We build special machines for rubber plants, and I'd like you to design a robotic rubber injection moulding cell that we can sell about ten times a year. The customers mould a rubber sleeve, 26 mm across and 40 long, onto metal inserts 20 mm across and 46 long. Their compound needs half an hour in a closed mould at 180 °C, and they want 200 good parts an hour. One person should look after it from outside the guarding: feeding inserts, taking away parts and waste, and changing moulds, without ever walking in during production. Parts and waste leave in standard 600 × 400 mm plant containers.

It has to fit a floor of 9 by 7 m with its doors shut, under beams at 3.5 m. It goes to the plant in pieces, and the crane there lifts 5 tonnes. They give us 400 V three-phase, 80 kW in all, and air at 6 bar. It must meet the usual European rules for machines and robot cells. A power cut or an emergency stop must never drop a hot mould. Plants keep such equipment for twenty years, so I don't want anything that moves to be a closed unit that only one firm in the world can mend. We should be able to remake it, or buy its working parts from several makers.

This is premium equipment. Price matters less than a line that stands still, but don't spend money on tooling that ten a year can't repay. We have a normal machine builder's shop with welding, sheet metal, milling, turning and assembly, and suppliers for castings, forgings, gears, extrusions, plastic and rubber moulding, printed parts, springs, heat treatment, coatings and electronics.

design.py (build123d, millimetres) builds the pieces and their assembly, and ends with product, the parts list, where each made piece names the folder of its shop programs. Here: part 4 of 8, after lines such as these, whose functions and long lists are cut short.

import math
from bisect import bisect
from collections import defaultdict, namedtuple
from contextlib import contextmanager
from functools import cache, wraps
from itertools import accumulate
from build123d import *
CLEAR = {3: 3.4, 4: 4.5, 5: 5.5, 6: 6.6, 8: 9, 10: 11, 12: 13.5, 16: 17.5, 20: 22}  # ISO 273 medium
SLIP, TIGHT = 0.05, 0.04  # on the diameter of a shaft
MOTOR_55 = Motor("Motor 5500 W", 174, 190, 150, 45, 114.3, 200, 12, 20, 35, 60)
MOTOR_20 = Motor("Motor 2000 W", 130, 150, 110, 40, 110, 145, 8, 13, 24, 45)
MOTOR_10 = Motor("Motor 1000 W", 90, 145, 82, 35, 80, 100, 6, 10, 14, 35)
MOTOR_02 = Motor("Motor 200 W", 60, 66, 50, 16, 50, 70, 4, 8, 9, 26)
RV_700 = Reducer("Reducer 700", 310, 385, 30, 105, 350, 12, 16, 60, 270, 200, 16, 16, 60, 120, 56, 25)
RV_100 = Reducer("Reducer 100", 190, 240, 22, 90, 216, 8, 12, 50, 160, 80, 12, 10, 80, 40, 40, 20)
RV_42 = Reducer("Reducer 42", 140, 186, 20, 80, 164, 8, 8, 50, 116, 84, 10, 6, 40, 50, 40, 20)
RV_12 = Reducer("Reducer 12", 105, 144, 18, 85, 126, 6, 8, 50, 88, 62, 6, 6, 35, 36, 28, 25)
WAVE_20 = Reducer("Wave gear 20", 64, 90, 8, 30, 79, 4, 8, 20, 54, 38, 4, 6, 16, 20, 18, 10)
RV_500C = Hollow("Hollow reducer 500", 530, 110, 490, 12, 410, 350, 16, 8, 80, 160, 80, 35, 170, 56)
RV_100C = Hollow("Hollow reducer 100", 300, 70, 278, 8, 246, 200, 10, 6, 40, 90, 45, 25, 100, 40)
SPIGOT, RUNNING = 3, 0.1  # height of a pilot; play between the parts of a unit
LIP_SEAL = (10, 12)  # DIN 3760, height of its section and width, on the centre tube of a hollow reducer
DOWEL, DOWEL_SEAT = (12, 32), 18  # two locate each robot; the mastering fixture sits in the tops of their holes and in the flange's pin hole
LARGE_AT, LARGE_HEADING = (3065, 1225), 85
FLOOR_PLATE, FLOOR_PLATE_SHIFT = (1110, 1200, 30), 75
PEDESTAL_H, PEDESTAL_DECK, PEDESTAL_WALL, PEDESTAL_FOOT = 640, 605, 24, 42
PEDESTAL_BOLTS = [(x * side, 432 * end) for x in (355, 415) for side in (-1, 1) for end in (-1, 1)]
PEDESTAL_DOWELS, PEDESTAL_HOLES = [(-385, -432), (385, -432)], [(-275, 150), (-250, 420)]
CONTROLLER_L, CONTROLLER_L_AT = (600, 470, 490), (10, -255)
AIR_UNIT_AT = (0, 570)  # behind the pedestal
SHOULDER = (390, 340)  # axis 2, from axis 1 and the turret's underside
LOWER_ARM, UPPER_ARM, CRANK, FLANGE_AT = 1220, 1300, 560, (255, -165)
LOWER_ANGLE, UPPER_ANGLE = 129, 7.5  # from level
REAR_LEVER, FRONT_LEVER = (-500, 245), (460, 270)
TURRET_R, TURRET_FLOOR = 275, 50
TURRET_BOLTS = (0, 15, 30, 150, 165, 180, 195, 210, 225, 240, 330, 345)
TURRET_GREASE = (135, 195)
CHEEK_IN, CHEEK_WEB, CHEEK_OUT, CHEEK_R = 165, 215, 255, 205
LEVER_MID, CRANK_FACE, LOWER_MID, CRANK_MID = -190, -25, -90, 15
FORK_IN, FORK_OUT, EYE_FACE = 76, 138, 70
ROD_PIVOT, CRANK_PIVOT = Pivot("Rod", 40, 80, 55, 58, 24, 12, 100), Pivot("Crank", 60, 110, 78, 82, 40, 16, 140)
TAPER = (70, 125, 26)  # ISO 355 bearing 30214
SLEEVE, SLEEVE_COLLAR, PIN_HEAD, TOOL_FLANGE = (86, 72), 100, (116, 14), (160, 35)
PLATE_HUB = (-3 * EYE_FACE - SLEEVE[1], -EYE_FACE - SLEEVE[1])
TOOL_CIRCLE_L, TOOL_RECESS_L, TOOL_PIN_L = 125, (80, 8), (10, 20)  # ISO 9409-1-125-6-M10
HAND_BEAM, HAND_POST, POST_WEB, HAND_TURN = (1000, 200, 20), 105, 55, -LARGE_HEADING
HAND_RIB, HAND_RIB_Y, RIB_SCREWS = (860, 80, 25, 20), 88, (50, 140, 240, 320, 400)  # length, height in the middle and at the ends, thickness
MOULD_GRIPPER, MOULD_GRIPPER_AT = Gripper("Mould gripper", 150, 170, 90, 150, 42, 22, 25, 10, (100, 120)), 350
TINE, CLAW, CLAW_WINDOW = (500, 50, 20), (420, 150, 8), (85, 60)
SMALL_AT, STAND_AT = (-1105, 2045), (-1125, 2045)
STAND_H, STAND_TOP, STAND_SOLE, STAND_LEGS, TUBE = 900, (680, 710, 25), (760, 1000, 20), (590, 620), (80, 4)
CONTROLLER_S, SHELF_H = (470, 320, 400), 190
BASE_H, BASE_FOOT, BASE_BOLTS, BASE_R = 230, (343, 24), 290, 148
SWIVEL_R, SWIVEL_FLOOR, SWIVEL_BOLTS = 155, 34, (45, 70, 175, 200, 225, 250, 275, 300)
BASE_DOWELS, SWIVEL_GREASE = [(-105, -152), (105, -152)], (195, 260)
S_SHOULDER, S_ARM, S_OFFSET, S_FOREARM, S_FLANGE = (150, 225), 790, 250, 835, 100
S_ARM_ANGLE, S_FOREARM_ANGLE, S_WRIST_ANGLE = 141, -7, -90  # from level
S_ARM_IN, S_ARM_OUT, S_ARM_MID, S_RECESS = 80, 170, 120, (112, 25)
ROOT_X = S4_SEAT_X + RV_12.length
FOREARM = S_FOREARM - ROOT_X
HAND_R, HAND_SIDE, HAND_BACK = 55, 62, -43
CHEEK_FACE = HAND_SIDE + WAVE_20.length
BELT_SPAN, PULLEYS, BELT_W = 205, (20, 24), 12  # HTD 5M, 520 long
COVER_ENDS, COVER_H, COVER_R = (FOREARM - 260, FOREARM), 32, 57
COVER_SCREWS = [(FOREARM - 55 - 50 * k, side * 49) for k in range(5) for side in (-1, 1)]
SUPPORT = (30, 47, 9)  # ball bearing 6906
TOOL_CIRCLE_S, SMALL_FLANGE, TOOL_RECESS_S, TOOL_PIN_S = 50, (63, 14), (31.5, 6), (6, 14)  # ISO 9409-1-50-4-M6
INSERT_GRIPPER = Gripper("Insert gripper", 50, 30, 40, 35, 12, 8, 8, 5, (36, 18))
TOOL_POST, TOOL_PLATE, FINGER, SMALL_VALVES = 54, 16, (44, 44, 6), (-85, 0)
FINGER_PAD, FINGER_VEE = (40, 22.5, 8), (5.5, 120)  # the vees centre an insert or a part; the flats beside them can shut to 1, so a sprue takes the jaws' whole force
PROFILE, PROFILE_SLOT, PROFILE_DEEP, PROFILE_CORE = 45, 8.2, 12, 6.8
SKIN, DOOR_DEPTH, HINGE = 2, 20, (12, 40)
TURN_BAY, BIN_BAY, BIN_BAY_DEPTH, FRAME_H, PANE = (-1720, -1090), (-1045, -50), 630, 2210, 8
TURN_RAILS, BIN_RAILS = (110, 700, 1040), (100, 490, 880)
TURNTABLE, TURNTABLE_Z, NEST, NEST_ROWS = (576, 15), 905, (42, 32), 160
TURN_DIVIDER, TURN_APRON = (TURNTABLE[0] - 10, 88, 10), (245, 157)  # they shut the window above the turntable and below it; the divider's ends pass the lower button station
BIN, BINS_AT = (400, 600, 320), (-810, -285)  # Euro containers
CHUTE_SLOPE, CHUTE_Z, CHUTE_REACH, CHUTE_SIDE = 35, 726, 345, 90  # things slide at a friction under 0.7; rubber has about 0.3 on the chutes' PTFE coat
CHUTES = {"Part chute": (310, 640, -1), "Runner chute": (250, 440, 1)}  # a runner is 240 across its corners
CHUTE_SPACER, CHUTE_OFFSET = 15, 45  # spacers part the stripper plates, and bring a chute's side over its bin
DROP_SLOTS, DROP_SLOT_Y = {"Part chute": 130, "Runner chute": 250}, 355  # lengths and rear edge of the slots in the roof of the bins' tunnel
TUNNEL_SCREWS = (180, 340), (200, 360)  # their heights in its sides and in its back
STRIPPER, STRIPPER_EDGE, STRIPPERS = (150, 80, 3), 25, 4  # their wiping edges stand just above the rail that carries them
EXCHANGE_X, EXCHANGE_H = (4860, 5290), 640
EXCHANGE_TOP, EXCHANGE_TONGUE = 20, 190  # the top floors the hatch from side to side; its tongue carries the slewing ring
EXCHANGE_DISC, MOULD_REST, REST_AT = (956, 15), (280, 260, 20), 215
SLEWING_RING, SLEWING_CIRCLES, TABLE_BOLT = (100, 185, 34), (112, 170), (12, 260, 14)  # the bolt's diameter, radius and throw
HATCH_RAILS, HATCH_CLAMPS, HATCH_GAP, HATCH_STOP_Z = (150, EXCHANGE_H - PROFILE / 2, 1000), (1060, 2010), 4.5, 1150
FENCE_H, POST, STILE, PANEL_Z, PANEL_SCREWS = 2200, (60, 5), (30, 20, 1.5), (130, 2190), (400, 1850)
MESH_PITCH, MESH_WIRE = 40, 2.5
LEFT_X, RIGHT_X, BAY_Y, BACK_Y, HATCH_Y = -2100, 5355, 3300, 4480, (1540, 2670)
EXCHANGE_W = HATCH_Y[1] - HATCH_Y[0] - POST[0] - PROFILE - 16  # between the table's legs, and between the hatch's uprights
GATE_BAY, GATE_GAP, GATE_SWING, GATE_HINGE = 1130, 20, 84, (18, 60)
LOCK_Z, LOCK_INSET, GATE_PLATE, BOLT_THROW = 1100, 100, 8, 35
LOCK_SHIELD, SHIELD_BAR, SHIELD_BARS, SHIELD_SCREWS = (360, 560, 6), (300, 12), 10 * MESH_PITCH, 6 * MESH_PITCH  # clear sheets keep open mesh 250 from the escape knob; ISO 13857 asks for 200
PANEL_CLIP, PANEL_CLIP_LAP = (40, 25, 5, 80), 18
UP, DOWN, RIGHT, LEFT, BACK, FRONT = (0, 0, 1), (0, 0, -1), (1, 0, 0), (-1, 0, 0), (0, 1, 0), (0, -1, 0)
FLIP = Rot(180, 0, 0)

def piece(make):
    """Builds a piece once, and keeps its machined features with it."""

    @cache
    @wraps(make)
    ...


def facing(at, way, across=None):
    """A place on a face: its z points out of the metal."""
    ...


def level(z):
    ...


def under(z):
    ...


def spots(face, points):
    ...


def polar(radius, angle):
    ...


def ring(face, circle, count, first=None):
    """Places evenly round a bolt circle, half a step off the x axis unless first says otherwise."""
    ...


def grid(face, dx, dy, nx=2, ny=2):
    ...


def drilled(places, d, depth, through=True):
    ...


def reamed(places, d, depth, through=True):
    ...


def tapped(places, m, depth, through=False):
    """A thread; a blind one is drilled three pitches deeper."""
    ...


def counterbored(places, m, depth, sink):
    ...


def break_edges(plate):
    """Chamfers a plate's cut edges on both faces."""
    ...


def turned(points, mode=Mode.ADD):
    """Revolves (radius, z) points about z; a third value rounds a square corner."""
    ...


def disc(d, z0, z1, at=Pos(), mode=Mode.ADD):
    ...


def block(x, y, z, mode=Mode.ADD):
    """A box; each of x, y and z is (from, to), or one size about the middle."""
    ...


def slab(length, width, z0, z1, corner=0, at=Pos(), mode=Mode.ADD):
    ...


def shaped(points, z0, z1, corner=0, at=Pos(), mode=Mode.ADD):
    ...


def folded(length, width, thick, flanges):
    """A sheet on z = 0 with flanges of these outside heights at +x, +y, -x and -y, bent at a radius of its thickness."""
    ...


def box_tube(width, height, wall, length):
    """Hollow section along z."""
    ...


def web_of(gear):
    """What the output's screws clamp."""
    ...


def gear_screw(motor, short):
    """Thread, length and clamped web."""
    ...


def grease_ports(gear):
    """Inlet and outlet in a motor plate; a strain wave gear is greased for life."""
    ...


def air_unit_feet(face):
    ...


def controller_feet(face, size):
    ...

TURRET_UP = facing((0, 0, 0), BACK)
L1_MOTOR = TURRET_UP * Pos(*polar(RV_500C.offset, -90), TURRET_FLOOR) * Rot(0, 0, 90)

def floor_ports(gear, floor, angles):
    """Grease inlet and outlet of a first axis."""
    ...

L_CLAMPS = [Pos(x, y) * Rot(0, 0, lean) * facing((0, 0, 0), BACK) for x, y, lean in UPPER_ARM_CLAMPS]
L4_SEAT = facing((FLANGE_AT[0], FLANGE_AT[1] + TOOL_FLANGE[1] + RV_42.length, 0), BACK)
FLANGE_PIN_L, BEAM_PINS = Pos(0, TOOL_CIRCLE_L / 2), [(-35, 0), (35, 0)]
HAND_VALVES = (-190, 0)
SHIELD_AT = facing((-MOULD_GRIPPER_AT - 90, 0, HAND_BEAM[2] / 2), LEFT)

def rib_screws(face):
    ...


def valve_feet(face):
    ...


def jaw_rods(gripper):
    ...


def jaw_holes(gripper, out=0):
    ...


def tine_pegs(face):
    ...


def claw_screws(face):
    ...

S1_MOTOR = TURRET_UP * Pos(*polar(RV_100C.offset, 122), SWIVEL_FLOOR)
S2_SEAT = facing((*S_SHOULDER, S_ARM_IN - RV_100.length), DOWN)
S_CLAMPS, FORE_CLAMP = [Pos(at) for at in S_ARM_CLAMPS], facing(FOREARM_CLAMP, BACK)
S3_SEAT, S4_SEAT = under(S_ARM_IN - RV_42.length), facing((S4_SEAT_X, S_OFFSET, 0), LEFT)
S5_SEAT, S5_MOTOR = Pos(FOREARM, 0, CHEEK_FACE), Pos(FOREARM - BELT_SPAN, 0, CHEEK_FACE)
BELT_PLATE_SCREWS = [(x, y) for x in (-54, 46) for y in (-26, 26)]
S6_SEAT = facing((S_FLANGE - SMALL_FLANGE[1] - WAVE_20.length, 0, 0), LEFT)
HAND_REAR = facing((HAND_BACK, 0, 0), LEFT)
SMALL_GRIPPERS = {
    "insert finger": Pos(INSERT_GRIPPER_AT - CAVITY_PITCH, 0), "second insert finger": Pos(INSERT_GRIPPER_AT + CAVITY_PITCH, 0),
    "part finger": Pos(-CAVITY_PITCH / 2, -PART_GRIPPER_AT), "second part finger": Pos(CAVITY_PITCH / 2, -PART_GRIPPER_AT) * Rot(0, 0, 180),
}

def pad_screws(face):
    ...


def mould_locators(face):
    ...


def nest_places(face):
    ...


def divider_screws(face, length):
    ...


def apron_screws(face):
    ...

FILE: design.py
@piece
def make_turntable_apron():
    with BuildPart() as apron:
        slab(*TURN_APRON, 0, PANE)
        drilled(apron_screws(level(PANE)), CLEAR[6], PANE)
    return apron.part


@piece
def make_turntable():
    d, thick = TURNTABLE
    with BuildPart() as table:
        disc(d, 0, thick)
        break_edges(table)
        reamed(nest_places(level(thick)), 10, thick)
        drilled(ring(level(thick), 50, 4), CLEAR[6], thick)
        drilled(divider_screws(level(thick), TURN_DIVIDER[0]), CLEAR[5], thick)
    return table.part


@piece
def make_nest():
    """Holds one insert."""
    r, high, peg = NEST[0] / 2, NEST[1], 5.1
    with BuildPart() as nest:
        turned([(0, -12), (peg - 0.5, -12), (peg, -11.5), (peg, 0), (r, 0), (r, high - 4), (r - 4, high), (11.2, high), (10.2, high - 1), (10.2, high - 14), (0, high - 14)])
    return nest.part


INDEXER_H = TURNTABLE_Z - TURN_RAILS[1] - PROFILE / 2 - 10
INDEXER_PLATE_SCREWS = [(-110, 0), (110, 0), (0, -120)]


@piece
def make_indexer():
    with BuildPart() as indexer:
        slab(170, 170, 0, 12, 10)
        slab(124, 124, 0, INDEXER_H - 20, 25)
        disc(80, 0, 190, facing((0, 0, 75), BACK))
        disc(80 + RUNNING, 40 - RUNNING, INDEXER_H, mode=Mode.SUBTRACT)
        drilled(grid(level(12), 144, 144), CLEAR[8], 12)
    return indexer.part


@piece
def make_indexer_flange():
    with BuildPart() as flange:
        disc(80, 40, INDEXER_H)
        tapped(ring(level(INDEXER_H), 50, 4), 6, 14)
    return flange.part


@piece
def make_indexer_plate():
    with BuildPart() as plate:
        slab(250, 240, 0, 10, 10, Pos(0, -25))
        tapped(grid(level(10), 144, 144), 8, 10, through=True)
        drilled(spots(level(10), INDEXER_PLATE_SCREWS), CLEAR[6], 10)
    return plate.part


def station_screws(face):
    return grid(face, 0, 106, 1, 2)


@piece
def make_button_station():
    """A stop button, and the button that asks for its table."""
    with BuildPart() as station:
        block(40, 130, (0, 4))
        slab(60, 80, 0, 60, 8)
        disc(24, 60, 74, Pos(0, 15))
        disc(42, 74, 88, Pos(0, 15))
        disc(24, 60, 68, Pos(0, -23))
        drilled(station_screws(level(4)), CLEAR[6], 4)
    return station.part


BIN_FLOOR = (BIN_BAY[1] - BIN_BAY[0] - PROFILE - 4, BIN_BAY_DEPTH + PROFILE, 4)


def bin_floor_screws(face):
    return grid(face * Pos(-40, 0), 0, BIN_BAY_DEPTH, 1, 2)


@piece
def make_bin_floor():
    with BuildPart() as floor:
        slab(*BIN_FLOOR[:2], 0, BIN_FLOOR[2], 3)
        break_edges(floor)
        drilled(bin_floor_screws(level(BIN_FLOOR[2])), CLEAR[6], BIN_FLOOR[2])
    return floor.part


@piece
def make_bin():
    width, length, high = BIN
    with BuildPart() as crate:
        slab(width - 24, length - 24, 0, high, 12)
        for z0, z1 in ((20, 28), (high - 70, high - 64), (high - 16, high)):
            slab(width, length, z0, z1, 16)
        for x in (40 - width / 2, width / 2 - 46):
            block((x, x + 6), length, (20, high))
        for y in (-200, -70, 70, 200):
            block(width - 10, (y - 3, y + 3), (20, high))
        slab(width - 30, length - 30, 4, high, 9, mode=Mode.SUBTRACT)
        block(120, length, (high - 56, high - 26), Mode.SUBTRACT)
    return crate.part


def chute_place(name):
    """Its side is screwed to a rear leg of the bin bay."""
    width, length, side = CHUTES[name]
    return Pos(BIN_BAY[side > 0] - side * (PROFILE + 2 * CHUTE_OFFSET + width) / 2, BIN_BAY_DEPTH, CHUTE_Z) * Rot(CHUTE_SLOPE, 0, 0) * Pos(0, length / 2 - CHUTE_REACH)


def chute_screws(name):
    side = CHUTES[name][2]
    return [facing((BIN_BAY[side > 0] - side * PROFILE / 2, BIN_BAY_DEPTH, CHUTE_Z + z), (-side, 0, 0)) for z in (30, 80)]


@piece
def make_chute(name):
    with BuildPart() as chute:
        folded(*CHUTES[name][:2], SKIN, (CHUTE_SIDE, CHUTE_SIDE, CHUTE_SIDE, 0))
        drilled([chute_place(name).inverse() * hole * under(CHUTE_OFFSET) for hole in chute_screws(name)], CLEAR[6], SKIN)
    return chute.part


def stripper_screws(face):
    return grid(face, STRIPPER[0] - 30, 0, 2, 1)


@piece
def make_stripper_plate():
    """The open fingers draw back over its edge; the runner drops before it, into the open chute."""
    width, high, thick = STRIPPER
    with BuildPart() as plate:
        slab(width, high, 0, thick, 5, Pos(0, STRIPPER_EDGE - high / 2))
        drilled(stripper_screws(level(thick)), CLEAR[6], thick)
    return plate.part


TUNNEL_Z = (BIN_RAILS[0] + 30, BIN_RAILS[1] - 25)


def tunnel_screws(face, apart):
    """y is up from the floor."""
    return spots(face, [(side * apart / 2, z) for side in (-1, 1) for z in TUNNEL_SCREWS[apart > BIN_BAY_DEPTH]])


@piece
def make_tunnel_wall(apart):
    """A side or the back of the bins' tunnel, between uprights so far apart."""
    with BuildPart() as wall:
        block(apart + PROFILE, TUNNEL_Z, (0, PANE))
        drilled(tunnel_screws(level(PANE), apart), CLEAR[6], PANE)
        if apart > BIN_BAY_DEPTH:
            drilled([hole for at in bin_switches(level(PANE)) for hole in bin_switch_screws(at)], CLEAR[4], PANE)
            drilled(bin_switches(level(PANE)), 14, PANE)
    return wall.part


def bin_switches(face):
    return grid(face * Pos(0, 280), BINS_AT[1] - BINS_AT[0], 0, 2, 1)


def bin_switch_screws(face):
    return grid(face, 40, 0, 2, 1)


@piece
def make_bin_switch():
    with BuildPart() as switch:
        slab(56, 36, 0, 30, 4)
        disc(30, 30, 76)
        tapped(bin_switch_screws(FLIP), 4, 10)
    return switch.part


def tunnel_roof_screws(face):
    return spots(face, [(-100, 0), (200, 0), (0, -BIN_BAY_DEPTH / 2)])


@piece
def make_tunnel_roof():
    """It lies on the middle rails, about the middle of the rear one; parts and runners drop through its two slots."""
    with BuildPart() as roof:
        block(BIN_FLOOR[0], (PANE - BIN_BAY_DEPTH, PROFILE / 2), (0, PANE))
        for name, (width, *_) in CHUTES.items():
            slab(width, DROP_SLOTS[name], 0, PANE, 10, Pos(chute_place(name).position.X - sum(BIN_BAY) / 2, DROP_SLOT_Y - DROP_SLOTS[name] / 2 - BIN_BAY_DEPTH), Mode.SUBTRACT)
        drilled(tunnel_roof_screws(level(PANE)), CLEAR[6], PANE)
    return roof.part


def exchange_screws(face):
    return spots(face, [(x - RIGHT_X, y) for x in EXCHANGE_X for y in (-380, -130, 130, 380)])


@piece
def make_exchange_top():
    """About the table's pivot, under which it lies on the hatch's lower rail."""
    thick, top = EXCHANGE_TOP, level(EXCHANGE_TOP)
    back, front, wide, tongue = EXCHANGE_X[0] - PROFILE / 2 - RIGHT_X, -PROFILE / 2 - 2, (EXCHANGE_W + PROFILE) / 2, EXCHANGE_TONGUE / 2
    side = [(tongue, tongue), (front, tongue), (front, wide), (back, wide)]
    with BuildPart() as plate:
        shaped(side + [(x, -y) for x, y in reversed(side)], 0, thick, 5)
        break_edges(plate)
        drilled(exchange_screws(top), CLEAR[6], thick)
        tapped(ring(top, SLEWING_CIRCLES[1], 8), 5, thick, through=True)
        drilled([top * Pos(-TABLE_BOLT[1], 0)], 25, thick)
        drilled(table_lock_screws(top * Pos(-TABLE_BOLT[1], 0)), CLEAR[5], thick)
    return plate.part


@piece
def make_slewing_ring(outer):
    (bore, outside, high), split, rim = SLEWING_RING, 134, 150
    with BuildPart() as race:
        if outer:
            disc(outside, 0, high - 8)
            disc(split + RUNNING, 0, high, mode=Mode.SUBTRACT)
            disc(rim + RUNNING, 7 - SLIP, 17 + SLIP, mode=Mode.SUBTRACT)
            drilled(ring(level(high - 8), SLEWING_CIRCLES[1], 8), CLEAR[5], high - 8)
        else:
            disc(split, 2, high)
            disc(rim, 7, 17)
            disc(bore, 0, high, mode=Mode.SUBTRACT)
            tapped(ring(level(high), SLEWING_CIRCLES[0], 8), 6, 14)
    return race.part


def table_lock_screws(face):
    return grid(face, 0, 56, 1, 2)


@piece
def make_table_lock(moving):
    """z = 0 lies under the table's top; the bolt is drawn shot."""
    (d, _, throw), disc_z = TABLE_BOLT, EXCHANGE_TOP + SLEWING_RING[2]
    with BuildPart() as lock:
        if moving:
            disc(d - RUNNING, -30, disc_z + throw - 3)
            chamfer(lock.edges().sort_by(Axis.Z)[-1], 2)
            disc(d + 8, -30, -20)
        else:
            slab(50, 72, -90, 0, 5)
            disc(24, 0, disc_z - 8)
            disc(d, -20, disc_z, mode=Mode.SUBTRACT)
            disc(d + 8 + RUNNING, -30 - throw, -20, mode=Mode.SUBTRACT)
            tapped(table_lock_screws(Pos()), 5, 17)
    return lock.part


EXCHANGE_DISC_Z = EXCHANGE_H + EXCHANGE_TOP + SLEWING_RING[2]
EXCHANGE_DIVIDER = (EXCHANGE_DISC[0], HATCH_RAILS[2] - PROFILE / 2 - HATCH_GAP - EXCHANGE_DISC_Z - EXCHANGE_DISC[1], 15)  # it fills the hatch whenever the table is bolted


def rest_screws(face):
    return grid(face, 0, 60, 1, 2)


def mould_rests(face):
    return grid(face, 2 * REST_AT, 0, 2, 1)


@piece
def make_exchange_disc():
    d, thick = EXCHANGE_DISC
    with BuildPart() as table:
        disc(d, 0, thick)
        break_edges(table)
        drilled(ring(level(thick), SLEWING_CIRCLES[0], 8), CLEAR[6], thick)
        drilled(ring(level(thick), 2 * TABLE_BOLT[1], 2, 0), TABLE_BOLT[0] + 0.5, thick)
        drilled(divider_screws(level(thick) * Rot(0, 0, 90), EXCHANGE_DIVIDER[0]), CLEAR[5], thick)
        tapped([hole for at in mould_rests(level(thick)) for hole in rest_screws(at)], 8, thick, through=True)
    return table.part


@piece
def make_mould_rest():
    length, width, thick = MOULD_REST
    with BuildPart() as rest:
        slab(length, width, 0, thick, 10)
        counterbored(rest_screws(level(thick)), 8, thick, 9)
        tapped(mould_locators(level(thick)), 8, thick, through=True)
    return rest.part


@piece
def make_hatch_clamp():
    """z = 0 lies on the upright, and its tongue reaches along x over the post."""
    rise = (POST[0] - PROFILE) / 2
    with BuildPart() as clamp:
        block(40, 40, (0, rise))
        block((-20, 75), 40, (rise, 12))
        drilled([level(12)], CLEAR[6], 12)
    return clamp.part


def bracket_screws(face):
    return spots(face, [(0, 40), (0, 220)])


@piece
def make_floor_bracket():
    """Its back, z = 0, lies on an upright; y is up."""
    with BuildPart() as bracket:
        shaped([(0, 0), (150, 0), (150, 12), (10, 240), (0, 240)], -PROFILE / 2, PROFILE / 2, at=facing((0, 0, 0), LEFT, UP))
        block(PROFILE - 8, (10, 240), (8, 150), Mode.SUBTRACT)
        drilled(bracket_screws(level(8)), CLEAR[6], 8)
        drilled([facing((0, 10, 90), BACK)], 14, 10)
    return bracket.part


@piece
def make_post():
    """Any post can take panels on any side, and the gate's interlock."""
    size, wall = POST
    with BuildPart() as post:
        box_tube(size, size, wall, FENCE_H - 14)
        tapped([facing((0, 0, z - 10), way) * level(size / 2) for z in PANEL_SCREWS for way in (RIGHT, BACK, LEFT, FRONT)], 5, wall, through=True)
        tapped(interlock_screws(facing((-size / 2, 0, LOCK_Z - 10), LEFT, FRONT)), 5, wall, through=True)
    return post.part


def interlock_screws(face):
    return grid(face * Pos(-6, 0), 14, 180)


@piece
def make_one_way_screw(m, length):
    """Its head has flanks for tightening only (ISO 14119, 7.2)."""
    with BuildPart() as screw:
        turned([(0, -length), (m / 2, -length), (m / 2, 0), (m, 0), (m, 0.7 * m, 0.4 * m), (0, 0.7 * m)])
        block(2 * m, 0.25 * m, (0.35 * m, m), Mode.SUBTRACT)
        for turn in (0, 180):
            shaped([(0, 0.35 * m), (m, 0.7 * m), (0, 0.7 * m)], 0, m, at=Rot(0, 0, turn) * facing((0, 0, 0), RIGHT), mode=Mode.SUBTRACT)
    return screw.part


def shield_bars(face):
    return grid(face, 0, SHIELD_BARS, 1, 2)


def shield_screws(*bars):
    """They pass through openings of the mesh."""
    return [hole for bar in bars for hole in spots(bar, [(0, 0), (SHIELD_SCREWS, 0)])]


@piece
def make_shield_bar():
    """It lies in a panel's frame, with its end on the stile."""
    length, high = SHIELD_BAR
    with BuildPart() as bar:
        block((-STILE[0], length - STILE[0]), high, (0, STILE[1]))
        tapped(shield_screws(under(0)), 5, STILE[1], through=True)
    return bar.part


@piece
def make_lock_shield():
    """About the hole for the handle's spindle. On the fixed panel it lies end for end, with that hole away from the knob."""
    length, high, thick = LOCK_SHIELD
    with BuildPart() as shield:
        slab(length, high, 0, thick, at=Pos(SHIELD_SCREWS / 2, 0))
        drilled(shield_screws(*shield_bars(level(thick))), CLEAR[5], thick)
        drilled([level(thick)], 14, thick)
    return shield.part


@piece
def make_panel_clip():
    """An angle on a stile; its long leg laps the post on the inside of the fence."""
    long, short, wall, length = PANEL_CLIP
    with BuildPart() as clip:
        shaped([(0, 0), (long, 0), (long, wall), (wall, wall), (wall, short), (0, short)], -length / 2, length / 2)
    return clip.part


def gate_handle_screws(face):
    return grid(face, 0, 120, 1, 2)


BUFFER_AT = Pos(70, sum(PANEL_Z) / 2 - LOCK_Z, GATE_PLATE)


@piece
def make_gate_hinge(fixed):
    """About z; the pin half's flat lies on the post, the socket half's on the gate."""
    d, length = GATE_HINGE
    side = -1 if fixed else 1
    with BuildPart() as half:
        disc(d, *sorted((0, side * length)))
        block((0, side * GATE_GAP / 2), d, (0, side * length))
        if fixed:
            disc(11.8, 0, length - 15)
        else:
            disc(12, 0, length - 10, mode=Mode.SUBTRACT)
    return half.part


@piece
def make_gate_plate():
    """Carries the handle; its end laps the post, so that the gate can't swing inward. x points to the hinges."""
    with BuildPart() as plate:
        slab(2 * LOCK_INSET - 24, 180, 0, GATE_PLATE, 10)
        drilled([level(GATE_PLATE)], 14, GATE_PLATE)
        tapped([*gate_handle_screws(level(GATE_PLATE)), BUFFER_AT], 6, GATE_PLATE, through=True)
    return plate.part


@piece
def make_gate_handle():
    """Its spindle goes through to the escape knob inside the fence."""
    with BuildPart() as handle:
        block(40, 140, (0, 5))
        slab(120, 80, 0, 40, 6, Pos(-20, 0))
        disc(12, -60, 62)
        slab(135, 22, 62, 80, 8, Pos(55, 0))
        block((-80, -20), 40 + RUNNING, (12, 28 + RUNNING), Mode.SUBTRACT)
        drilled(gate_handle_screws(level(5)), CLEAR[6], 5)
    return handle.part


@piece
def make_gate_tongue():
    with BuildPart() as tongue:
        block((-80 - BOLT_THROW, -20 - BOLT_THROW), 40, (12, 28))
    return tongue.part


@piece
def make_escape_knob():
    with BuildPart() as knob:
        turned([(6, -15), (12, -15), (12, 5), (25, 10), (25, 25), (0, 25), (0, 0), (6, 0)])
    return knob.part


@piece
def make_gate_buffer():
    with BuildPart() as buffer:
        disc(30, 0, 105)
        disc(6, -7, 0)
    return buffer.part


@piece
def make_interlock():
    """Its pocket has 3 mm all round the tongue, for a welded gate's sag."""
    with BuildPart() as lock:
        block((-20, 8), 200, (0, 5))
        slab(60, 160, 0, 50, 5, Pos(-22, 0))
        block((-20, 8), 46, (GATE_PLATE + 9, GATE_PLATE + 31), Mode.SUBTRACT)
        drilled(interlock_screws(level(5)), CLEAR[5], 5)
    return lock.part


@piece
def make_post_cap(lamp):
    size, wall = POST
    with BuildPart() as cap:
        slab(size, size, 0, 4, 2 * wall)
        slab(size - 2 * wall - 3, size - 2 * wall - 3, -15, 0, wall)
        for z in (-11, -6):
            slab(size - 2 * wall + 0.1, size - 2 * wall + 0.1, z, z + 1, wall)  # ribs as the tube bends them
        if lamp:
            disc(24, 4, 60)
            disc(60, 60, 170)
    return cap.part


@piece
def make_stile():
    with BuildPart() as stile:
        box_tube(*STILE, PANEL_Z[1] - PANEL_Z[0])
        drilled([facing((STILE[0] / 2, 0, z - PANEL_Z[0]), RIGHT) for z in PANEL_SCREWS], CLEAR[5], STILE[0])
    return stile.part


@piece
def make_mesh(bay):
    """Welded wire mesh: upright wires lie across the level ones."""
    width, high = bay - POST[0] - STILE[0], PANEL_Z[1] - PANEL_Z[0] - STILE[1]
    rows, columns = round(high / MESH_PITCH), round(width / MESH_PITCH)
    level_wire = Solid.make_cylinder(MESH_WIRE / 2, width, Plane((-width / 2, 0, MESH_WIRE / 2), z_dir=RIGHT))
    upright_wire = Solid.make_cylinder(MESH_WIRE / 2, high, Plane((0, -high / 2, 1.5 * MESH_WIRE), z_dir=BACK))
    return Part([at * level_wire for at in grid(Pos(), 0, MESH_PITCH, 1, rows)] + [at * upright_wire for at in grid(Pos(), MESH_PITCH, 0, columns, 1)])


# ======================================================================== Places, joins and order

AT, BODIES = defaultdict(list), defaultdict(list, cell=[])
JOINS, JOINTS, LOOPS, COUPLES, DRIVES, TOOLS, CABLES, STOPS, MOUNTED, ORDER = ([] for _ in range(10))
BENCH = [ORDER]


def way_of(place, way=UP):
    return [round(v, 6) for v in (place * Pos(way)).position - place.position]


def point_of(place, *at):
    return [round(v, 3) for v in (place * Pos(*at)).position]


def copy_of(name, place, body):
    AT[name].append(place)
    BODIES[body].append(f"{name}-{len(AT[name])}")
    return BODIES[body][-1]


def step(copies, way, travel):
    BENCH[-1].append({"put": copies, "from": way, "travel": travel})
    return copies


def put(name, place, body="cell", come=UP, travel=300, **joins):
    """One copy, which comes in along its own direction come and is joined to the copies named."""
    copy, = step([copy_of(name, place, body)], way_of(place, come), travel)
    for kind, others in joins.items():
        JOINS.extend([copy, other, kind] for other in ([others] if isinstance(others, str) else others))
    return copy


def put_all(name, places, body="cell", come=UP, travel=100, **joins):
    copies = step([copy_of(name, place, body) for place in places], way_of(places[0], come), travel)
    JOINS.extend([copy, other, kind] for kind, other in joins.items() for copy in copies)
    return copies


def put_unit(parts, place, come=UP, travel=300):
    """The parts (name, body) of a bought unit, in one step."""
    return step([copy_of(name, place * (shift[0] if shift else Pos()), body) for name, body, *shift in parts], way_of(place, come), travel)


def screws(m, length, places, body="cell", out=()):
    """out is the rest of the way, from before the hole to the open."""
    put_all(f"Screw M{m}x{length}", places, body, travel=length + (3 if out else 1) * m)
    if out:
        last = BENCH[-1][-1]
        last["path"] = [list(Vector(last.pop("from")) * last.pop("travel")), *map(list, out)]


def anchored(copy):
    MOUNTED.append(copy)
    return copy


@contextmanager
def group(name, way=UP, travel=3200):
    """What is built aside, and then brought in as one."""
    BENCH.append([])
    yield
    ORDER.append({"group": name, "steps": BENCH.pop()})
    step(["@" + name], list(way), travel)


def joint(name, kind, on, moves, place, span=None, axis=UP, **more):
    JOINTS.append({"name": name, "type": kind, "on": on, "moves": moves, "at": point_of(place), "axis": way_of(place, axis), **({"range": list(span)} if span else {}), **more})


def drive(name, by, rated, peak, speed, **more):
    DRIVES.append({"joint": name, "by": list(by), "rated": rated, "peak": peak, "speed": speed, **more})


def cable(d, finish, *runs):
    """Each run is a body, a place and points about that place; the cable heads from each point's neighbour to the next."""
    given = [(body, Vector(point_of(place, *at))) for body, place, *ats in runs for at in ats]
    points = given[:1]
    for (first, a), (second, b) in zip(given, given[1:]):
        if first == second and (b - a).length > 450:
            points += [(first, a + (b - a).normalized() * 120), (first, b - (b - a).normalized() * 120)]
        points.append((second, b))
    legs = [(b - a).normalized() for (_, a), (_, b) in zip(points, points[1:])]
    ways = [(a + b).normalized() for a, b in zip(legs[:1] + legs, legs + legs[-1:])]
    CABLES.append({"d": d, "finish": finish, "through": [[body, list(at), [round(v, 4) for v in way]] for (body, at), way in zip(points, ways)]})


def put_motor(axis, motor, face, body):
    joint(f"{axis} rotor", "hinge", body, f"{axis} rotor", face)
    return put_unit([(f"{motor.name} stator", body), (f"{motor.name} rotor", f"{axis} rotor"), (f"{motor.name} brake", body), (f"{motor.name} encoder", body)], face)[:2]


def motor_screws(motor, face, body):
    screws(motor.m, {12: 40, 8: 25, 6: 20, 4: 12}[motor.m], ring(face * level(motor.flange), motor.circle, 4), body)


def fit_geared_motor(axis, motor, face, body, gear_name, short=False):
    """The reducer's input gear is screwed to the motor on the bench, and goes in with it. Flange and screws are set in liquid gasket."""
    m, length, web = gear_screw(motor, short)
    with group(f"{axis} motor", way_of(face), 300):
        parts = put_motor(axis, motor, face, body)
        pinion = put(gear_name, face, f"{axis} rotor", DOWN, 100)
        screws(m, length, [face * under(-motor.reach - web)], f"{axis} rotor")
    motor_screws(motor, face, body)
    return parts, pinion


def fit_grease(place, ports, body):
    """A nipple in the inlet, and a screw that shuts the outlet."""
    put("Grease nipple", place * ports[0], body, travel=20)
    screws(6, 12, [place * ports[1]], body)


def fit_turret(name, gear, place, ports):
    """A turret on its hollow reducer; an O-ring and a lip seal shut the gear room."""
    body, seat = name.lower(), place * TURRET_UP
    put(f"{gear.name} O-ring", seat * level(-0.75), body)
    with group(body, UP, 300):
        turret = put(name, place, body, BACK)
        put(f"{gear.name} lip seal", seat * under(SPIGOT + 1 + LIP_SEAL[1]), body, press=turret)
        fit_grease(place, ports, body)


def fit_reducer(gear, seat, case_body, out_body, turn, input_body=None):
    """turn is the angle at which the output stands in the case; a closed reducer has an input shaft of its own."""
    shaft = [(f"{gear.name} input shaft", input_body, level(gear.rim + gear.plate))] if input_body else []
    case, *moving = put_unit([(f"{gear.name} case", case_body), (f"{gear.name} output", out_body, Rot(0, 0, turn)), *shaft], seat)
    if gear is not RV_100:
        screws(gear.out_m, gear.out_screw, ring(seat * Rot(0, 0, turn) * level(web_of(gear) - gear.length), gear.out_circle, gear.out_count), out_body)
    if input_body:
        put(f"{gear.name} input cover", seat, case_body, travel=40, press=case)
    return moving


def fit_drive(axis, gear, motor, seat, case_body, out_body, ratio, rating, turn=0):
    """Reducer, O-ring, motor plate and motor, all from one side."""
    output, = fit_reducer(gear, seat, case_body, out_body, turn)
    put(f"{gear.name} O-ring", seat * level(gear.rim + SPIGOT - 0.55), case_body)
    with group(f"{axis} plate", way_of(seat), 300):
        put(f"Motor plate {gear.flange}x{motor.pilot:.0f}", seat * level(gear.rim), case_body)
        if grease_ports(gear):
            fit_grease(seat * level(gear.rim), grease_ports(gear), case_body)
    face = seat * level(gear.rim + gear.plate)
    screws(gear.m, gear.screw, ring(face * level(-gear.m - 0.5), gear.circle, gear.count), case_body)
    parts, pinion = fit_geared_motor(axis, motor, face, case_body, f"{gear.name} input {motor.shaft}")
    COUPLES.append({"follows": f"{axis} rotor", "drive": axis, "ratio": ratio, "between": [pinion, output], "unit": True})
    drive(axis, parts, *rating, brake=True)
    return face


def fit_hollow(axis, gear, seat, body, ratio, turn=0):
    """A hollow reducer with its centre gear, screwed down on a base."""
    _, output, centre = put_unit([(f"{gear.name} case", body), (f"{gear.name} output", "cell", Rot(0, 0, turn)), (f"{gear.name} centre gear", f"{axis} centre gear", level(RUNNING - gear.room))], seat)
    screws(gear.out_m, gear.out_screw, ring(seat * Rot(0, 0, turn) * level(web_of(gear) - gear.height), gear.out_circle, gear.out_count))
    joint(f"{axis} centre gear", "hinge", body, f"{axis} centre gear", seat)
    COUPLES.append({"follows": f"{axis} centre gear", "drive": axis, "ratio": ratio, "between": [centre, output], "unit": True})
    return centre


def fit_first_motor(axis, gear, centre, motor, face, body, rating):
    """The motor of a first axis, whose pinion drives the hollow reducer's centre gear."""
    parts, pinion = fit_geared_motor(axis, motor, face, body, f"{gear.name} pinion", short=True)
    stage = (2 * gear.offset - gear.gear) / gear.gear
    COUPLES.append({"follows": f"{axis} rotor", "drive": f"{axis} centre gear", "ratio": -stage, "between": [pinion, centre], "unit": True})
    drive(axis, parts, *rating, brake=True)


def fit_controller(name, place, size):
    put_unit([(f"{name} controller", "cell"), (f"{name} controller door", "cell")], place, FRONT, 800)
    screws(8, 25, controller_feet(place * level(4), size))


# Bearing seats are bored 0.02 to 0.05 tight, and drawn at the ring's size
def fit_pivot(pivot, at, face, eye, eye_body, pin_body):
    """A rod's bearing, and the stub pin that holds it on the face z = face of the next link."""
    place = at * under(face)
    put_unit([(f"{pivot.name} bearing outer ring", eye_body), (f"{pivot.name} bearing inner ring", pin_body)], place)
    JOINS.append([BODIES[eye_body][-1], eye, "press"])
    put(f"{pivot.name} pin", place * level(pivot.width), pin_body)
    screws(pivot.m, pivot.screw, [place * level(pivot.width + 2)], pin_body)


def fit_tapers(at, faces, eye, eye_body, pin_body):
    for k, face in enumerate((under(faces[0]), level(faces[1]))):
        if k:
            put("Cone spacer", at * under(faces[1] - TAPER[2]), pin_body, DOWN)
        outer, _ = put_unit([("Taper bearing outer ring", eye_body), ("Taper bearing inner ring", pin_body)], at * face * level(-TAPER[2]))
        JOINS.append([outer, eye, "press"])


def fit_sleeves(at, fork, body):
    for face in (under(-EYE_FACE), level(EYE_FACE)):
        put("Fork sleeve", at * face, body, press=fork)


def fit_fork_pin(name, at, head, body):
    put(name, at * under(head), body, travel=500)
    put("Pin cap", at * level(EYE_FACE + SLEEVE[1]), body)
    screws(16, 45, [at * level(EYE_FACE + SLEEVE[1] + PIN_HEAD[1])], body)


def fit_gripper(name, gripper, place, body, plate, fit_finger, thick, newtons):
    """A two-jaw air gripper under a plate, with a finger on each jaw."""
    sides = {f"{name} A": Pos(), f"{name} B": Rot(0, 0, 180)}
    with group(f"{name} gripper", way_of(place, DOWN), 300):
        case, *jaws = put_unit([(f"{gripper.name} body", body), *((f"{gripper.name} jaw", side, turn) for side, turn in sides.items())], place)
        for (side, turn), jaw in zip(sides.items(), jaws):
            face = place * turn * facing((0, gripper.open, -gripper.height / 2), BACK)
            with group(side, way_of(face), 100):
                fit_finger(face, turn, side)
            screws(gripper.m, {5: 12, 10: 40}[gripper.m], [place * turn * hole for hole in jaw_holes(gripper, thick)], side)
            joint(side, "slide", body, side, place * turn * jaw_rods(gripper)[0], (0, gripper.stroke), DOWN)
            drive(side, (case, jaw), newtons, newtons, 150)
    screws(gripper.m, 5 * round((plate + 2 * gripper.m) / 5), grid(place * level(plate), *gripper.holes), body)


def fit_tine(face, turn, body, name="Tine"):
    tine = put(name, face * turn, body)
    put_all("Dowel", tine_pegs(face * turn * level(TINE[2] - DOWEL[1])), body, DOWN, press=tine)


def fit_claw(face, turn, body):
    fit_tine(face, turn, body, "Claw bar")
    back = face * turn * level(TINE[2] + CLAW[2])
    upright = way_of(back, BACK)[2] > 0
    put("Claw", back * (level(-CLAW[2]) if upright else FLIP), body, UP if upright else DOWN)
    screws(10, 25, claw_screws(back), body)


def fit_vee_finger(face, _, body):
    put("Finger", face, body)
    put("Finger pad", face * facing((0, FINGER[0] - FINGER_PAD[2] / 2, 0), BACK), body, BACK)
    screws(4, 12, pad_screws(face * Pos(0, FINGER[0], FINGER[2])), body)


# ---- Large robot
LARGE = Pos(*LARGE_AT, FLOOR_PLATE[2])
TURRET = LARGE * level(PEDESTAL_H + RV_500C.height) * Rot(0, 0, LARGE_HEADING) * Rot(90, 0, 0)
L_SHOULDER = TURRET * Pos(*SHOULDER)
L_ELBOW = L_SHOULDER * Pos(*polar(LOWER_ARM, LOWER_ANGLE))
L_WRIST = L_ELBOW * Pos(*polar(UPPER_ARM, UPPER_ANGLE))
L_LOWER, L_UPPER, L_CRANK = L_SHOULDER * Rot(0, 0, LOWER_ANGLE), L_ELBOW * Rot(0, 0, UPPER_ANGLE), L_SHOULDER * Rot(0, 0, UPPER_ANGLE + 180)
L_CRANK_PIN, L_TAIL_PIN = (at * Pos(*polar(-CRANK, UPPER_ANGLE)) for at in (L_SHOULDER, L_ELBOW))
L_FLANGE = L_WRIST * facing((*FLANGE_AT, 0), BACK)
L_HAND = L_FLANGE * Rot(0, 0, HAND_TURN) * level(-HAND_POST - HAND_BEAM[2])

with group("large robot"):
    plate = anchored(put("Floor plate", Pos(*LARGE_AT)))
    put_all("Dowel", spots(LARGE * level(-DOWEL_SEAT), PEDESTAL_DOWELS), press=plate)
    put("Pedestal", LARGE)
    screws(20, 70, spots(LARGE * level(PEDESTAL_FOOT), PEDESTAL_BOLTS))
    fit_controller("Large", LARGE * Pos(*CONTROLLER_L_AT), CONTROLLER_L)
    AIR_UNIT = LARGE * Pos(*AIR_UNIT_AT)
    put("Air service unit", AIR_UNIT)
    screws(8, 25, air_unit_feet(AIR_UNIT * level(4)))
    centre_gear = fit_hollow("L1", RV_500C, TURRET * TURRET_UP, "turret", 34, -LARGE_HEADING)
    fit_turret("Turret", RV_500C, TURRET, floor_ports(RV_500C, TURRET_FLOOR, TURRET_GREASE))
    screws(12, 80, spots(TURRET * TURRET_UP * level(TURRET_FLOOR), [polar(RV_500C.circle / 2, a) for a in TURRET_BOLTS]), "turret")
    fit_first_motor("L1", RV_500C, centre_gear, MOTOR_55, TURRET * L1_MOTOR, "turret", (4100, 12000, 140))
    put("Crank", L_CRANK, "crank", FRONT, 500)
    lower_arm = put("Lower arm", L_LOWER, "lower arm", RIGHT, 600)
    L2_MOTOR = fit_drive("L2", RV_700, MOTOR_55, L_SHOULDER * under(-CHEEK_OUT) * Rot(0, 0, 180), "turret", "lower arm", 214, (5460, 17500, 140), -LOWER_ANGLE)
    L3_MOTOR = fit_drive("L3", RV_700, MOTOR_55, L_SHOULDER * level(CHEEK_OUT), "turret", "crank", 214, (5460, 17500, 140), UPPER_ANGLE)
    with group("upper arm", way_of(L_LOWER, RIGHT), 500):
        upper_arm = put("Upper arm", L_UPPER, "upper arm")
        fit_tapers(L_ELBOW, (-EYE_FACE, EYE_FACE), upper_arm, "upper arm", "lower arm")
        fit_tapers(L_WRIST, (-EYE_FACE, EYE_FACE), upper_arm, "upper arm", "wrist")
        for at in L_CLAMPS:
            put("Conduit clamp", L_UPPER * at, "upper arm", travel=100)
    fit_sleeves(L_ELBOW, lower_arm, "lower arm")
    with group("elbow plate", way_of(L_ELBOW, DOWN), 400):
        fit_tapers(L_ELBOW, PLATE_HUB, put("Elbow plate", L_ELBOW, "elbow plate"), "elbow plate", "lower arm")
    fit_fork_pin("Elbow pin", L_ELBOW, PLATE_HUB[0], "lower arm")
    fit_sleeves(L_WRIST, put("Wrist", L_WRIST, "wrist", RIGHT), "wrist")
    fit_fork_pin("Wrist pin", L_WRIST, PLATE_HUB[1], "wrist")
    put("Wrist cap", L_WRIST * under(-CHEEK_WEB), "wrist", press="Wrist-1")
    for name, pivot, face, start, end, angle, first, second in (
            ("Drive rod", CRANK_PIVOT, CRANK_FACE, L_CRANK_PIN, L_TAIL_PIN, LOWER_ANGLE, "crank", "upper arm"),
            ("Rear rod", ROD_PIVOT, -CHEEK_WEB, L_SHOULDER * Pos(*REAR_LEVER), L_ELBOW * Pos(*REAR_LEVER), LOWER_ANGLE, "turret", "elbow plate"),
            ("Front rod", ROD_PIVOT, -CHEEK_WEB, L_ELBOW * Pos(*FRONT_LEVER), L_WRIST * Pos(*FRONT_LEVER), UPPER_ANGLE, "elbow plate", "wrist")):
        body, middle = name.lower(), level(face - pivot.width / 2)
        rod = put(name, start * Rot(0, 0, angle) * middle, body, DOWN, 20 if pivot is CRANK_PIVOT else 400)
        fit_pivot(pivot, start, face, rod, body, first)
        fit_pivot(pivot, end, face, rod, body, second)
        joint(f"{body} pivot", "hinge", first, body, start * middle)
        LOOPS.append({"between": [body, second], "at": point_of(end * middle), "axis": way_of(end)})
    flange = put("Tool flange", L_FLANGE * Rot(0, 0, HAND_TURN), "mould hand", DOWN)
    L4_MOTOR = fit_drive("L4", RV_42, MOTOR_20, L_WRIST * L4_SEAT, "wrist", "mould hand", 81, (410, 1020, 305), HAND_TURN)
    with group("hand post", DOWN, 300):
        post = put("Hand post", L_HAND * level(HAND_BEAM[2]), "mould hand")
        put("Large flange pin", L_HAND * FLANGE_PIN_L * level(HAND_BEAM[2] + HAND_POST - TOOL_PIN_L[1] / 2), "mould hand", press=post)
        put_all("Large flange pin", spots(L_HAND * level(HAND_BEAM[2] - TOOL_PIN_L[1] / 2), BEAM_PINS), "mould hand", DOWN, press=post)
    screws(10, 70, ring(L_FLANGE * Rot(0, 0, HAND_TURN) * under(-POST_WEB), TOOL_CIRCLE_L, 6, 0), "mould hand")
    with group("hand beam", DOWN, 300):
        put("Hand beam", L_HAND, "mould hand")
        for y in (-HAND_RIB_Y, HAND_RIB_Y):
            put("Hand rib", L_HAND * facing((0, y + HAND_RIB[3] / 2, HAND_BEAM[2]), FRONT), "mould hand", BACK)
            screws(8, 25, rib_screws(L_HAND * Pos(0, y) * under(9)), "mould hand")
        put("Valve island", L_HAND * Pos(*HAND_VALVES, HAND_BEAM[2]), "mould hand")
        screws(5, 25, valve_feet(L_HAND * Pos(*HAND_VALVES, HAND_BEAM[2] + 10)), "mould hand")
    screws(10, 40, ring(L_HAND * FLIP, TOOL_CIRCLE_L, 6), "mould hand")
    fit_gripper("tine", MOULD_GRIPPER, L_HAND * Rot(0, 0, 180) * Pos(MOULD_GRIPPER_AT, 0), "mould hand", HAND_BEAM[2], fit_tine, TINE[2], 1500)
    fit_gripper("claw", MOULD_GRIPPER, L_HAND * Pos(MOULD_GRIPPER_AT, 0), "mould hand", HAND_BEAM[2], fit_claw, TINE[2], 1500)
    put("Heat shield", L_HAND * SHIELD_AT, "mould hand")
    screws(6, 20, grid(L_HAND * SHIELD_AT * level(6), 140, 0, 2, 1), "mould hand")

LEAN = LOWER_ANGLE - 90
# Each controller's safety-rated zones (ISO 10218-1, 5.12.3) keep its robot and its load inside the fence
# A drive's rated torque holds up to its motor's rated speed, about a third of the top speed
joint("L1", "hinge", "cell", "turret", LARGE, (-180, 180))
# The controller also keeps the two arms between 25 and 155 degrees to each other; each range is given by itself
joint("L2", "hinge", "turret", "lower arm", L_SHOULDER, (LEAN - 44, LEAN + 100), DOWN, after={"L3": -24})
joint("L3", "hinge", "turret", "crank", L_SHOULDER, (-126 - UPPER_ANGLE, 10 - UPPER_ANGLE), after={"L2": 105})
joint("elbow", "hinge", "lower arm", "upper arm", L_ELBOW)
joint("elbow plate pivot", "hinge", "lower arm", "elbow plate", L_ELBOW * level(LEVER_MID))
joint("wrist pivot", "hinge", "upper arm", "wrist", L_WRIST)
joint("L4", "hinge", "wrist", "mould hand", L_FLANGE, (-360, 360))  # the bare robot's range; the hand's conduit allows about half of it
TOOLS.append({"on": flange, "at": point_of(L_FLANGE), "payload_kg": 185})

# ---- Small robot
SMALL, STAND = Pos(*SMALL_AT, STAND_H), Pos(*STAND_AT)
SWIVEL = SMALL * level(BASE_H + RV_100C.height) * Rot(90, 0, 0)
S_LOWER = SWIVEL * Pos(*S_SHOULDER) * Rot(0, 0, S_ARM_ANGLE)
S_ELBOW = S_LOWER * Pos(S_ARM, 0) * Rot(0, 0, S_FOREARM_ANGLE - S_ARM_ANGLE)
S_FORE = S_ELBOW * Pos(ROOT_X, S_OFFSET)
S_WRIST = S_FORE * Pos(FOREARM, 0) * Rot(0, 0, S_WRIST_ANGLE - S_FOREARM_ANGLE)
S_TOOL = S_WRIST * facing((S_FLANGE, 0, 0), LEFT)
S_HAND = S_TOOL * level(-TOOL_POST)

with group("small robot"):
    sole = anchored(put("Stand sole", STAND))
    legs = put_all("Stand leg", grid(STAND * level(STAND_SOLE[2]), *STAND_LEGS), weld=sole)
    aprons = [put("Stand apron", STAND * facing((0, side * (STAND_LEGS[1] / 2 + 20), (SHELF_H + STAND_SOLE[2]) / 2), FRONT), come=BACK, weld=sole) for side in (-1, 1)]
    put("Stand shelf", STAND * level(SHELF_H), travel=800, weld=aprons)
    top = put("Stand top", STAND * level(STAND_H - STAND_TOP[2]), weld=legs)
    put_all("Dowel", spots(SMALL * level(-DOWEL_SEAT), BASE_DOWELS), press=top)
    fit_controller("Small", STAND * Pos(0, -170, SHELF_H + 12), CONTROLLER_S)
    put("Base", SMALL)
    screws(16, 45, grid(SMALL * level(BASE_FOOT[1] - 2), BASE_BOLTS, BASE_BOLTS))
    centre_gear = fit_hollow("S1", RV_100C, SWIVEL * TURRET_UP, "swivel", 34)
    fit_turret("Swivel", RV_100C, SWIVEL, floor_ports(RV_100C, SWIVEL_FLOOR, SWIVEL_GREASE))
    screws(8, 50, spots(SWIVEL * TURRET_UP * level(SWIVEL_FLOOR), [polar(RV_100C.circle / 2, a) for a in SWIVEL_BOLTS]), "swivel")
    S2_MOTOR = fit_drive("S2", RV_100, MOTOR_20, SWIVEL * S2_SEAT * Rot(0, 0, 180), "swivel", "small arm", 161, (1070, 2690, 175), -S_ARM_ANGLE)
    fit_first_motor("S1", RV_100C, centre_gear, MOTOR_20, SWIVEL * S1_MOTOR, "swivel", (880, 2400, 195))
    put("Small arm", S_LOWER, "small arm")
    screws(RV_100.out_m, RV_100.out_screw, ring(S_LOWER * level(S_ARM_OUT - S_RECESS[1]), RV_100.out_circle, RV_100.out_count), "small arm")
    put("Elbow housing", S_ELBOW, "elbow housing", DOWN)
    S3_MOTOR = fit_drive("S3", RV_42, MOTOR_10, S_ELBOW * S3_SEAT, "elbow housing", "small arm", 126, (410, 1020, 180), S_FOREARM_ANGLE - S_ARM_ANGLE)
    forearm = put("Forearm", S_FORE, "forearm", RIGHT)
    S4_MOTOR = fit_drive("S4", RV_12, MOTOR_10, S_ELBOW * S4_SEAT, "elbow housing", "forearm", 65, (120, 300, 360))
    with group("small wrist", way_of(S_FORE, RIGHT), 200):
        housing = put("Wrist housing", S_WRIST, "small wrist")
        small_flange = put("Small flange", S_TOOL, "insert hand", DOWN)
        S6_MOTOR = fit_drive("S6", WAVE_20, MOTOR_02, S_WRIST * S6_SEAT, "small wrist", "insert hand", 50, (25, 70, 550))
        put("Wrist cover", S_WRIST * HAND_REAR, "small wrist")
        screws(3, 20, ring(S_WRIST * HAND_REAR * level(14), 2 * HAND_R - 9, 4), "small wrist")
    output, shaft = fit_reducer(WAVE_20, S_FORE * S5_SEAT, "forearm", "small wrist", S_WRIST_ANGLE - S_FOREARM_ANGLE, "S5 input")
    screws(4, 16, ring(S_FORE * S5_SEAT * level(WAVE_20.rim), WAVE_20.circle, WAVE_20.count), "forearm")
    trunnion = put("Trunnion", S_WRIST * under(-HAND_SIDE), "small wrist", press=housing)
    outer, inner = put_unit([("Support bearing outer ring", "forearm"), ("Support bearing inner ring", "small wrist")], S_WRIST * under(SUPPORT[2] + 5 - CHEEK_FACE))
    JOINS.extend([[outer, forearm, "press"], [inner, trunnion, "press"]])
    with group("pitch motor", way_of(S_FORE), 200):
        put("Belt plate", S_FORE * S5_MOTOR, "forearm")
        S5_FACE = S_FORE * S5_MOTOR * FLIP * Rot(0, 0, 90)
        motor = put_motor("S5", MOTOR_02, S5_FACE, "forearm")
        motor_screws(MOTOR_02, S5_FACE, "forearm")
    screws(4, 12, spots(S_FORE * S5_MOTOR * level(5), BELT_PLATE_SCREWS), "forearm")
    wheels = [put("Motor pulley", S5_FACE * level(-15 - BELT_W), "S5 rotor", DOWN, press=motor[1]), put("Wrist pulley", S_FORE * S5_SEAT * level(13), "S5 input", press=shaft)]
    belt = put("Belt", S_FORE * S5_MOTOR * level(14), "forearm")
    put("Belt cover", S_FORE * level(CHEEK_FACE), "forearm")
    screws(4, 35, spots(S_FORE * level(CHEEK_FACE + COVER_H - 4), COVER_SCREWS), "forearm")
    put_all("Conduit clamp", [S_LOWER * at for at in S_CLAMPS], "small arm")
    put("Conduit clamp", S_FORE * FORE_CLAMP, "forearm")
    with group("tool post", DOWN, 100):
        post = put("Tool post", S_HAND, "insert hand")
        put_all("Small flange pin", ring(S_TOOL * level(-TOOL_PIN_S[1] / 2), TOOL_CIRCLE_S, 1, 0), "insert hand", press=post)
        put_all("Small flange pin", ring(S_HAND * level(-TOOL_PIN_S[1] / 2), TOOL_CIRCLE_S, 2, 0), "insert hand", DOWN, press=post)
    with group("insert hand", DOWN, 200):
        put("Tool plate", S_HAND * level(-TOOL_PLATE), "insert hand")
        for name, at in SMALL_GRIPPERS.items():
            fit_gripper(name, INSERT_GRIPPER, S_HAND * at * level(-TOOL_PLATE), "insert hand", TOOL_PLATE, fit_vee_finger, FINGER[2], 120)
        put("Valve island", S_HAND * Pos(*SMALL_VALVES) * under(-TOOL_PLATE), "insert hand")
        screws(5, 25, valve_feet(S_HAND * Pos(*SMALL_VALVES) * under(-TOOL_PLATE - 10)), "insert hand")
    screws(6, 80, ring(S_HAND * under(-TOOL_PLATE), TOOL_CIRCLE_S, 4), "insert hand")

S_LEAN, S_FOLD, S_PITCH = S_ARM_ANGLE - 90, S_FOREARM_ANGLE - S_ARM_ANGLE + 90, S_WRIST_ANGLE - S_FOREARM_ANGLE
joint("S1", "hinge", "cell", "swivel", SMALL, (-170, 170))
joint("S2", "hinge", "swivel", "small arm", S_LOWER, (S_LEAN - 100, S_LEAN + 160), DOWN)
joint("S3", "hinge", "small arm", "elbow housing", S_ELBOW, (-185 - S_FOLD, 273 - S_FOLD))
joint("S4", "hinge", "elbow housing", "forearm", S_FORE, (-200, 200), RIGHT)
joint("S5", "hinge", "forearm", "small wrist", S_WRIST, (-180 - S_PITCH, 180 - S_PITCH))
joint("S6", "hinge", "small wrist", "insert hand", S_TOOL, (-450, 450))  # the bare robot's range; the hand's conduit allows about half of it
joint("S5 input", "hinge", "forearm", "S5 input", S_FORE * S5_SEAT)
COUPLES.append({"follows": "S5 input", "drive": "S5", "ratio": -80, "between": [shaft, output], "unit": True})
COUPLES.append({"follows": "S5 rotor", "drive": "S5 input", "between": wheels, "belt": belt})
drive("S5", motor, 44, 96, 360, brake=True)
TOOLS.append({"on": small_flange, "at": point_of(S_TOOL), "payload_kg": 20})

PROFILES = {}
